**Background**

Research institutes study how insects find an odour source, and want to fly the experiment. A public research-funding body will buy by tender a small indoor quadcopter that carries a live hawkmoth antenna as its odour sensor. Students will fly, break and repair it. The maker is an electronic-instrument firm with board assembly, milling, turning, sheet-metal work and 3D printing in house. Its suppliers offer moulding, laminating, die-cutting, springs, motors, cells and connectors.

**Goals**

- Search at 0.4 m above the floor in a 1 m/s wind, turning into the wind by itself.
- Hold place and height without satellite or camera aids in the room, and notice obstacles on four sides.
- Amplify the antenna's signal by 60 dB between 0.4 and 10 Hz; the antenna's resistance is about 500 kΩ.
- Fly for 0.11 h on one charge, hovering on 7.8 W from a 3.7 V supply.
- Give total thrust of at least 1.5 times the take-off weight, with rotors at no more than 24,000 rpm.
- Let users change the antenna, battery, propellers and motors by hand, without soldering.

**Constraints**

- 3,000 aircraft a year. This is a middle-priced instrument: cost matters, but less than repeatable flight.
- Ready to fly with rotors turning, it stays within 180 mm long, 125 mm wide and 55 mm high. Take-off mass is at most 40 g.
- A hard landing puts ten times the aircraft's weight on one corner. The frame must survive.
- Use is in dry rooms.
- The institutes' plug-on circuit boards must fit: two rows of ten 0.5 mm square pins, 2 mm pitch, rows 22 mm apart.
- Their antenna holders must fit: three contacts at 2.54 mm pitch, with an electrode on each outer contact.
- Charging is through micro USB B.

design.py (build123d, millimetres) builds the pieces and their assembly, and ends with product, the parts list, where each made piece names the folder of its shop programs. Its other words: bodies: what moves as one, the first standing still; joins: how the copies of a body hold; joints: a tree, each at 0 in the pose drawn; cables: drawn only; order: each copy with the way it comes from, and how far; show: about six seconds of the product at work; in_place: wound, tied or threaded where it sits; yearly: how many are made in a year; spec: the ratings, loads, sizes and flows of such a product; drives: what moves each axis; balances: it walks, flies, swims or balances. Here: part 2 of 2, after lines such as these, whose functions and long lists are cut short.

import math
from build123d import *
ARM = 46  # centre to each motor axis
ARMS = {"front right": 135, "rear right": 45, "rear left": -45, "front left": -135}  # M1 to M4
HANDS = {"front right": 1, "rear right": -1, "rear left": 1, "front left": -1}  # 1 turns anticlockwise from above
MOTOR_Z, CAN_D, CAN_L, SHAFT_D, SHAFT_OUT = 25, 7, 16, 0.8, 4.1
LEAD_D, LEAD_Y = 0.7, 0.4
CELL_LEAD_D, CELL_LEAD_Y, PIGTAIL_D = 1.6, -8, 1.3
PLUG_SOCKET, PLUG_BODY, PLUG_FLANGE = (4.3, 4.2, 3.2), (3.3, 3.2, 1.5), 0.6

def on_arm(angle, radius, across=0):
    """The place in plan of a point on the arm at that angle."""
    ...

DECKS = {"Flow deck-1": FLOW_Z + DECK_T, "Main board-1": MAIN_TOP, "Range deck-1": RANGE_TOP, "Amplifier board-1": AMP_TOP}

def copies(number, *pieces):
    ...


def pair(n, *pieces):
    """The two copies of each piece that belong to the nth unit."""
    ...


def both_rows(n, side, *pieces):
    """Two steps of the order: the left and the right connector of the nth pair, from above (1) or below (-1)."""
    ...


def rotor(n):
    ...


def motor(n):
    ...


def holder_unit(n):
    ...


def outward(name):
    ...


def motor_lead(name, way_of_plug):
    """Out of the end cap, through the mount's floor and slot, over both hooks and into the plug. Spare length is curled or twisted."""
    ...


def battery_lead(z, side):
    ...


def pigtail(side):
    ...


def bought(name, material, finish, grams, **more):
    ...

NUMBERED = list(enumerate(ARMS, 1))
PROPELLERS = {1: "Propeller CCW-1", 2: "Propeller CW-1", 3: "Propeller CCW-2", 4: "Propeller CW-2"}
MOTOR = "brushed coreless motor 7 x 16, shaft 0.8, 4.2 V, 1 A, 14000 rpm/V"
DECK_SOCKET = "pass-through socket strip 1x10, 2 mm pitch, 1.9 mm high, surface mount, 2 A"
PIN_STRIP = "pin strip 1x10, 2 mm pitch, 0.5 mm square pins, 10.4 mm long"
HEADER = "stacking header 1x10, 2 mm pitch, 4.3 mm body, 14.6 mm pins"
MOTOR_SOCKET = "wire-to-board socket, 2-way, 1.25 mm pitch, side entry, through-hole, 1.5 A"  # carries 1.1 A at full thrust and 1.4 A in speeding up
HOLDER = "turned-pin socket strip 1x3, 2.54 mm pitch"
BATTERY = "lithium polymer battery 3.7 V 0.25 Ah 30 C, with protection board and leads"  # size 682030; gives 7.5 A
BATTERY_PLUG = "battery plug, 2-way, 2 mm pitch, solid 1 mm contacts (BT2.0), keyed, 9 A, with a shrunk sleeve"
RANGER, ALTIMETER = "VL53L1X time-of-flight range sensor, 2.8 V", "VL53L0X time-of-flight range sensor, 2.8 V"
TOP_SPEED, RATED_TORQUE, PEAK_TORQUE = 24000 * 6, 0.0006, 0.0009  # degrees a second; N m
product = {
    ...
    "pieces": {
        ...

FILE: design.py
        "Battery pad": {"folder": "battery_pad", "material": "foam", "finish": "black rubber"},  # microcellular polyurethane, 16 kPa on average as squeezed; it stiffens steeply over the chips
        "Left lashing": bought("black polyester thread 0.6 mm", "polyester twine", "black plastic", 0.02, flexible=True),
        "Right lashing": bought("black polyester thread 0.6 mm", "polyester twine", "black plastic", 0.02, flexible=True),
        "Motor can": bought(MOTOR, "steel, nickel plated", "nickel", 0.88),
        "Motor bearing tube": bought(MOTOR, "brass", "brass", 0.14),
        "Motor bush": bought(MOTOR, "sintered bronze", "bronze", 0.01),
        "Motor magnet": bought(MOTOR, "neodymium magnet", "nickel", 1.14),
        "Motor end cap": bought(MOTOR, "PBT", "black plastic", 0.08),
        "Motor brush": bought(MOTOR, "silver palladium spring strip", "silver", 0.002),
        "Motor shaft": bought(MOTOR, "hardened stainless steel", "steel", 0.08),
        "Motor rotor disc": bought(MOTOR, "PBT", "white plastic", 0.03),
        "Motor winding": bought(MOTOR, "enamelled copper wire", "copper", 0.33),
        "Motor commutator": bought(MOTOR, "silver alloy", "silver", 0.01),
        "Motor thrust washer": bought(MOTOR, "polyester", "white plastic", 0.001),
        "Motor socket": bought(MOTOR_SOCKET, "LCP", "#f2ece6 plastic", 0.04),
        "Motor socket pins": bought(MOTOR_SOCKET, "brass, tin plated", "tin", 0.01),
        "Motor plug": bought("low crimp plug, 2-way, 1.25 mm pitch, 1.5 A", "PA6", "white plastic", 0.04),
        "Deck socket": bought(DECK_SOCKET, "LCP", "black plastic", 0.09),
        "Deck socket contacts": bought(DECK_SOCKET, "phosphor bronze, gold plated contacts, tinned tails", "tin", 0.08),
        "Pin strip bar": bought(PIN_STRIP, "PBT", "black plastic", 0.04),
        "Pin strip pins": bought(PIN_STRIP, "brass, gold plated", "gold", 0.21),
        "Stacking header": bought(HEADER, "PBT", "black plastic", 0.2),
        "Stacking header pins": bought(HEADER, "phosphor bronze, gold plated", "gold", 0.42),
        "Flow camera": bought("PMW3901 optical flow sensor with lens, 1.8 V", "plastic", "black plastic", 0.2),
        "Height sensor": bought(ALTIMETER, "plastic", "black plastic", 0.02),
        "Height sensor windows": bought(ALTIMETER, "glass", "#8fa87a plastic", 0.001),
        "Range sensor": bought(RANGER, "plastic", "black plastic", 0.03),
        "Range sensor windows": bought(RANGER, "glass", "#8fa87a plastic", 0.001),
        "Battery cell": bought(BATTERY, "foil pouch, lithium polymer", "silver", 6.4),
        "Battery protection": bought(BATTERY, "circuit board under polyimide tape", "#dcae14 plastic", 0.5),
        "Battery plug": bought(BATTERY_PLUG, "PA6", "white plastic", 0.12),
        "Plug sleeve": bought(BATTERY_PLUG, "heat-shrink polyolefin", "black rubber", 0.02),
        "Pigtail socket": bought("in-line battery socket, 2-way, 2 mm pitch, solid 1 mm contacts (BT2.0), keyed, 9 A", "PA6", "white plastic", 0.15),
        "USB socket": bought("micro USB B socket, surface mount", "stainless steel, tin plated", "tin", 0.2),
        "Charging tip": bought("magnetic charging tip with a micro USB B plug", "steel, nickel plated", "nickel", 0.5),
        "Holder strip": bought(HOLDER, "PBT", "black plastic", 0.06),
        "Holder contact": bought(HOLDER, "brass, tin plated", "tin", 0.04),
        "Electrode": bought("stainless steel electrode wire 0.075 mm, tinned at its foot", "stainless steel 304", "steel", 0.003, flexible=True),
        "Moth antenna": bought("hawkmoth antenna (Manduca sexta), freshly cut", "living tissue", "#a8703c plastic", 0.01, flexible=True),
    },
    "bodies": {"frame": ["Main board-1"], **{f"{name} rotor": rotor(n) + [PROPELLERS[n]] for n, name in NUMBERED}},
    "joints": [{"name": f"{name} rotor", "type": "hinge", "on": "frame", "moves": f"{name} rotor", "at": [*on_arm(angle, ARM), MOTOR_Z], "axis": [0, 0, HANDS[name]]} for name, angle in ARMS.items()],
    "drives": [{"joint": f"{name} rotor", "by": copies(n, "Motor magnet", "Motor winding"), "rated": RATED_TORQUE, "peak": PEAK_TORQUE, "speed": TOP_SPEED} for n, name in NUMBERED],
    "joins": [
        *([f"Motor mount-{n}", "Main board-1", "press"] for n, _ in NUMBERED),
        *([f"Motor can-{n}", f"Motor mount-{n}", "press"] for n, _ in NUMBERED),
        *([PROPELLERS[n], f"Motor shaft-{n}", "press"] for n, _ in NUMBERED),
        *([f"Motor socket pins-{n}", "Main board-1", "solder"] for n, _ in NUMBERED),
        *([contacts, board, "solder"] for n, board in enumerate(DECKS, 1) for contacts in pair(n, "Deck socket contacts")),
        # Every plug and pin below that says "press" is held by sprung contacts, and comes out by hand
        *([f"Motor plug-{n}", f"Motor socket-{n}", "press"] for n, _ in NUMBERED),
        *([f"Pin strip pins-{row}", f"Deck socket contacts-{row + 2 * deck}", "press"] for row in (1, 2) for deck in (0, 1)),
        *([f"Pin strip pins-{row}", f"Stacking header pins-{row}", "press"] for row in (1, 2)),
        *([f"Stacking header pins-{row}", f"Deck socket contacts-{row + 2 * deck}", "press"] for row in (1, 2) for deck in (2, 3)),
        ["Flow camera-1", "Flow deck-1", "solder"], ["Height sensor-1", "Flow deck-1", "solder"],
        *([f"Range sensor-{n}", f"Range sensor board-{n}", "solder"] for n in range(1, 5)),
        *([f"Range sensor board-{n}", "Range deck-1", "solder"] for n in range(1, 5)),
        ["Range sensor-5", "Range deck-1", "solder"],
        ["USB socket-1", "Main board-1", "solder"], ["Charging tip-1", "USB socket-1", "press"],
        ["Battery plug-1", "Pigtail socket-1", "press"],
        ["Battery pad-1", "Main board-1", "glue"],
        ["Battery cell-1", "Battery pad-1", "rests"],  # the pad squeezes it against the range deck with about 5 N, half of what the deck's contacts hold
        *([f"Holder contact-{n}", "Amplifier board-1", "solder"] for n in (1, 2, 3)),
        *([f"Holder contact-{n + 3}", f"Holder contact-{n}", "press"] for n in (1, 2, 3)),
        ["Electrode-1", "Holder contact-4", "solder"], ["Electrode-2", "Holder contact-6", "solder"],
        ["Moth antenna-1", "Electrode-1", "press"], ["Moth antenna-1", "Electrode-2", "press"],  # the wires pierce its cut ends
        ["Fin-1", "Motor mount-3", "glue"], ["Fin-2", "Motor mount-2", "glue"],
        ["Left lashing-1", "Fin-1", "tie"], ["Left lashing-1", "Motor mount-3", "tie"], ["Right lashing-1", "Fin-2", "tie"], ["Right lashing-1", "Motor mount-2", "tie"],
    ],
    # Rails and what they feed
    #   VBAT, 3.7 V from the 250 mAh cell, 2.1 A hovering, 4.7 A at full thrust and 5.9 A while all four rotors speed up:
    #     cell (7.5 A), leads, plug and pigtail (9 A) to the main board (6 A).
    #   Motors M1 to M4, 1.1 A each and 1.4 A at their peak: VBAT and the drains of Q1 to Q4 (5 A), through sockets J3 to J6 and two leads each.
    #     The four motors and their keyed plugs are alike; the sockets of M2 and M4 are wired the other way round.
    #   VSYS, 260 mA, the power path: from USB through D9 while that is plugged in, else from the cell through Q5. It feeds the next three rails.
    #   +3V0_RF, 3 V, 20 mA, always on: radio processor (asleep when off) and power button. It switches +3V0 and VCOM, and with +3V0 the motors' gates.
    #   +3V0, 3 V, 140 mA: flight processor, inertial sensor, barometer, EEPROM, and by deck pin L1 the flow deck and the amplifier.
    #   VCOM, 100 mA, through the load switch U10 to deck pin R9: the range deck's own 2.8 V regulator and its sensors (I2C on pins L4 and L5).
    #   Flow camera: SPI on deck pins R3 to R5 and L8. Height sensor: I2C. Antenna signal: deck pin R1 to the ADC.
    #   VUSB, 5 V, 500 mA from the micro USB socket: VSYS, and 240 mA of charge for the cell alone, which ends at 18 mA or by timer or thermistor.
    #   The cell's own protection board opens on short circuit, overcharge and deep discharge; there is no other fuse.
    #   There is no brake, encoder, fan or stop button.
    "cables": [
        *({"d": LEAD_D, "finish": colour, "through": motor_lead(name, way)} for name in ARMS for way, colour in ((-1, "white plastic"), (1, "black plastic"))),
        {"d": CELL_LEAD_D, "finish": "black rubber", "through": battery_lead(21.6, 1)},
        {"d": CELL_LEAD_D, "finish": "#e8401c plastic", "through": battery_lead(19.7, -1)},
        {"d": PIGTAIL_D, "finish": "black rubber", "through": pigtail(1)},
        {"d": PIGTAIL_D, "finish": "#e8401c plastic", "through": pigtail(-1)},
    ],
    "order": [
        {"put": ["Main board-1"]},
        *both_rows(2, 1, "Deck socket", "Deck socket contacts"),
        {"put": ["USB socket-1"], "from": [0, 0, 1], "travel": 10},
        *({"put": copies(n, "Motor socket", "Motor socket pins"), "from": [0, 0, -1], "travel": 10} for n, _ in NUMBERED),
        {"put": ["Pigtail socket-1"], "from": [1, 0, 0], "travel": 15},  # it hangs on its two leads, which are soldered through the board
        # Each motor comes with its plug on its leads, and the plug is dropped through the mount's floor first
        *(step for n, name in NUMBERED for step in (
            {"group": f"{name} drive", "steps": [{"put": [f"Motor mount-{n}"]}, {"put": motor(n), "from": [0, 0, 1], "travel": 12}, {"put": [PROPELLERS[n]], "from": [0, 0, 1], "travel": 8}]},
            {"put": [f"@{name} drive"], "from": outward(name), "travel": 25},
            {"put": [f"Motor plug-{n}"], "path": [[*on_arm(ARMS[name], PLUG_BODY[0] + 0.5), 0], [0, 0, -15]]})),
        *both_rows(1, -1, "Pin strip bar", "Pin strip pins"),
        {"group": "flow deck", "steps": [
            {"put": ["Flow deck-1"]},
            *both_rows(1, 1, "Deck socket", "Deck socket contacts"),
            {"put": ["Flow camera-1"], "from": [0, 0, -1], "travel": 10},
            {"put": copies(1, "Height sensor", "Height sensor windows"), "from": [0, 0, -1], "travel": 10}]},
        {"put": ["@flow deck"], "from": [0, 0, -1], "travel": 15},
        *both_rows(1, 1, "Stacking header", "Stacking header pins"),
        {"put": ["Battery pad-1"], "from": [0, 0, 1], "travel": 25},
        {"put": ["Battery cell-1", "Battery protection-1"], "from": [0, 0, 1], "travel": 25},
        *({"group": f"range sensor {n + 1}", "steps": [
            {"put": [f"Range sensor board-{n + 1}"]},
            {"put": copies(n + 1, "Range sensor", "Range sensor windows"), "from": [*on_arm(90 * n, 1), 0], "travel": 5}]} for n in range(4)),
        {"group": "range deck", "steps": [
            {"put": ["Range deck-1"]},  # all of these are set into paste and reflowed at once
            *({"put": [f"@range sensor {n}"], "from": [0, 0, 1], "travel": 10} for n in range(1, 5)),
            {"put": copies(5, "Range sensor", "Range sensor windows"), "from": [0, 0, 1], "travel": 10},
            *both_rows(3, 1, "Deck socket", "Deck socket contacts")]},
        {"put": ["@range deck"], "from": [0, 0, 1], "travel": 20},
        {"group": "amplifier", "steps": [
            {"put": ["Amplifier board-1"]},
            *both_rows(4, 1, "Deck socket", "Deck socket contacts"),
            {"put": holder_unit(1), "from": [0, 0, 1], "travel": 10}]},
        {"put": ["@amplifier"], "from": [0, 0, 1], "travel": 15},
        {"put": ["Fin-1"], "from": [0, -1, 0], "travel": 3}, {"put": ["Fin-2"], "from": [0, 1, 0], "travel": 3},
        {"put": ["Left lashing-1", "Right lashing-1"], "in_place": "tied"},
        {"put": ["Charging tip-1"], "from": [1, 0, 0], "travel": 20},
        {"put": ["Battery plug-1", "Plug sleeve-1"], "from": [1, 0, 0], "travel": 10},
        {"group": "antenna holder", "steps": [{"put": holder_unit(2)}, {"put": pair(1, "Electrode"), "from": [0, 0, 1], "travel": 6}]},
        {"put": ["@antenna holder"], "from": [0, 0, 1], "travel": 10},
        {"put": ["Moth antenna-1"], "in_place": "threaded"},
    ],
    "show": [
        {"move": {f"{name} rotor": 360 for name in ARMS}, "seconds": 2},
        {"move": {f"{name} rotor": 3600 for name in ARMS}, "seconds": 4, "steady": True},
    ],
    # The main board is ordered 1.6 +-0.1 thick. A propeller slides on its shaft at 10 to 20 N, and is balanced to 5 mg mm.
    "spec": {"grams": 33.5, "volts": 3.7, "watts": 7.8, "run_hours": 0.11, "rpm": 24000},
}
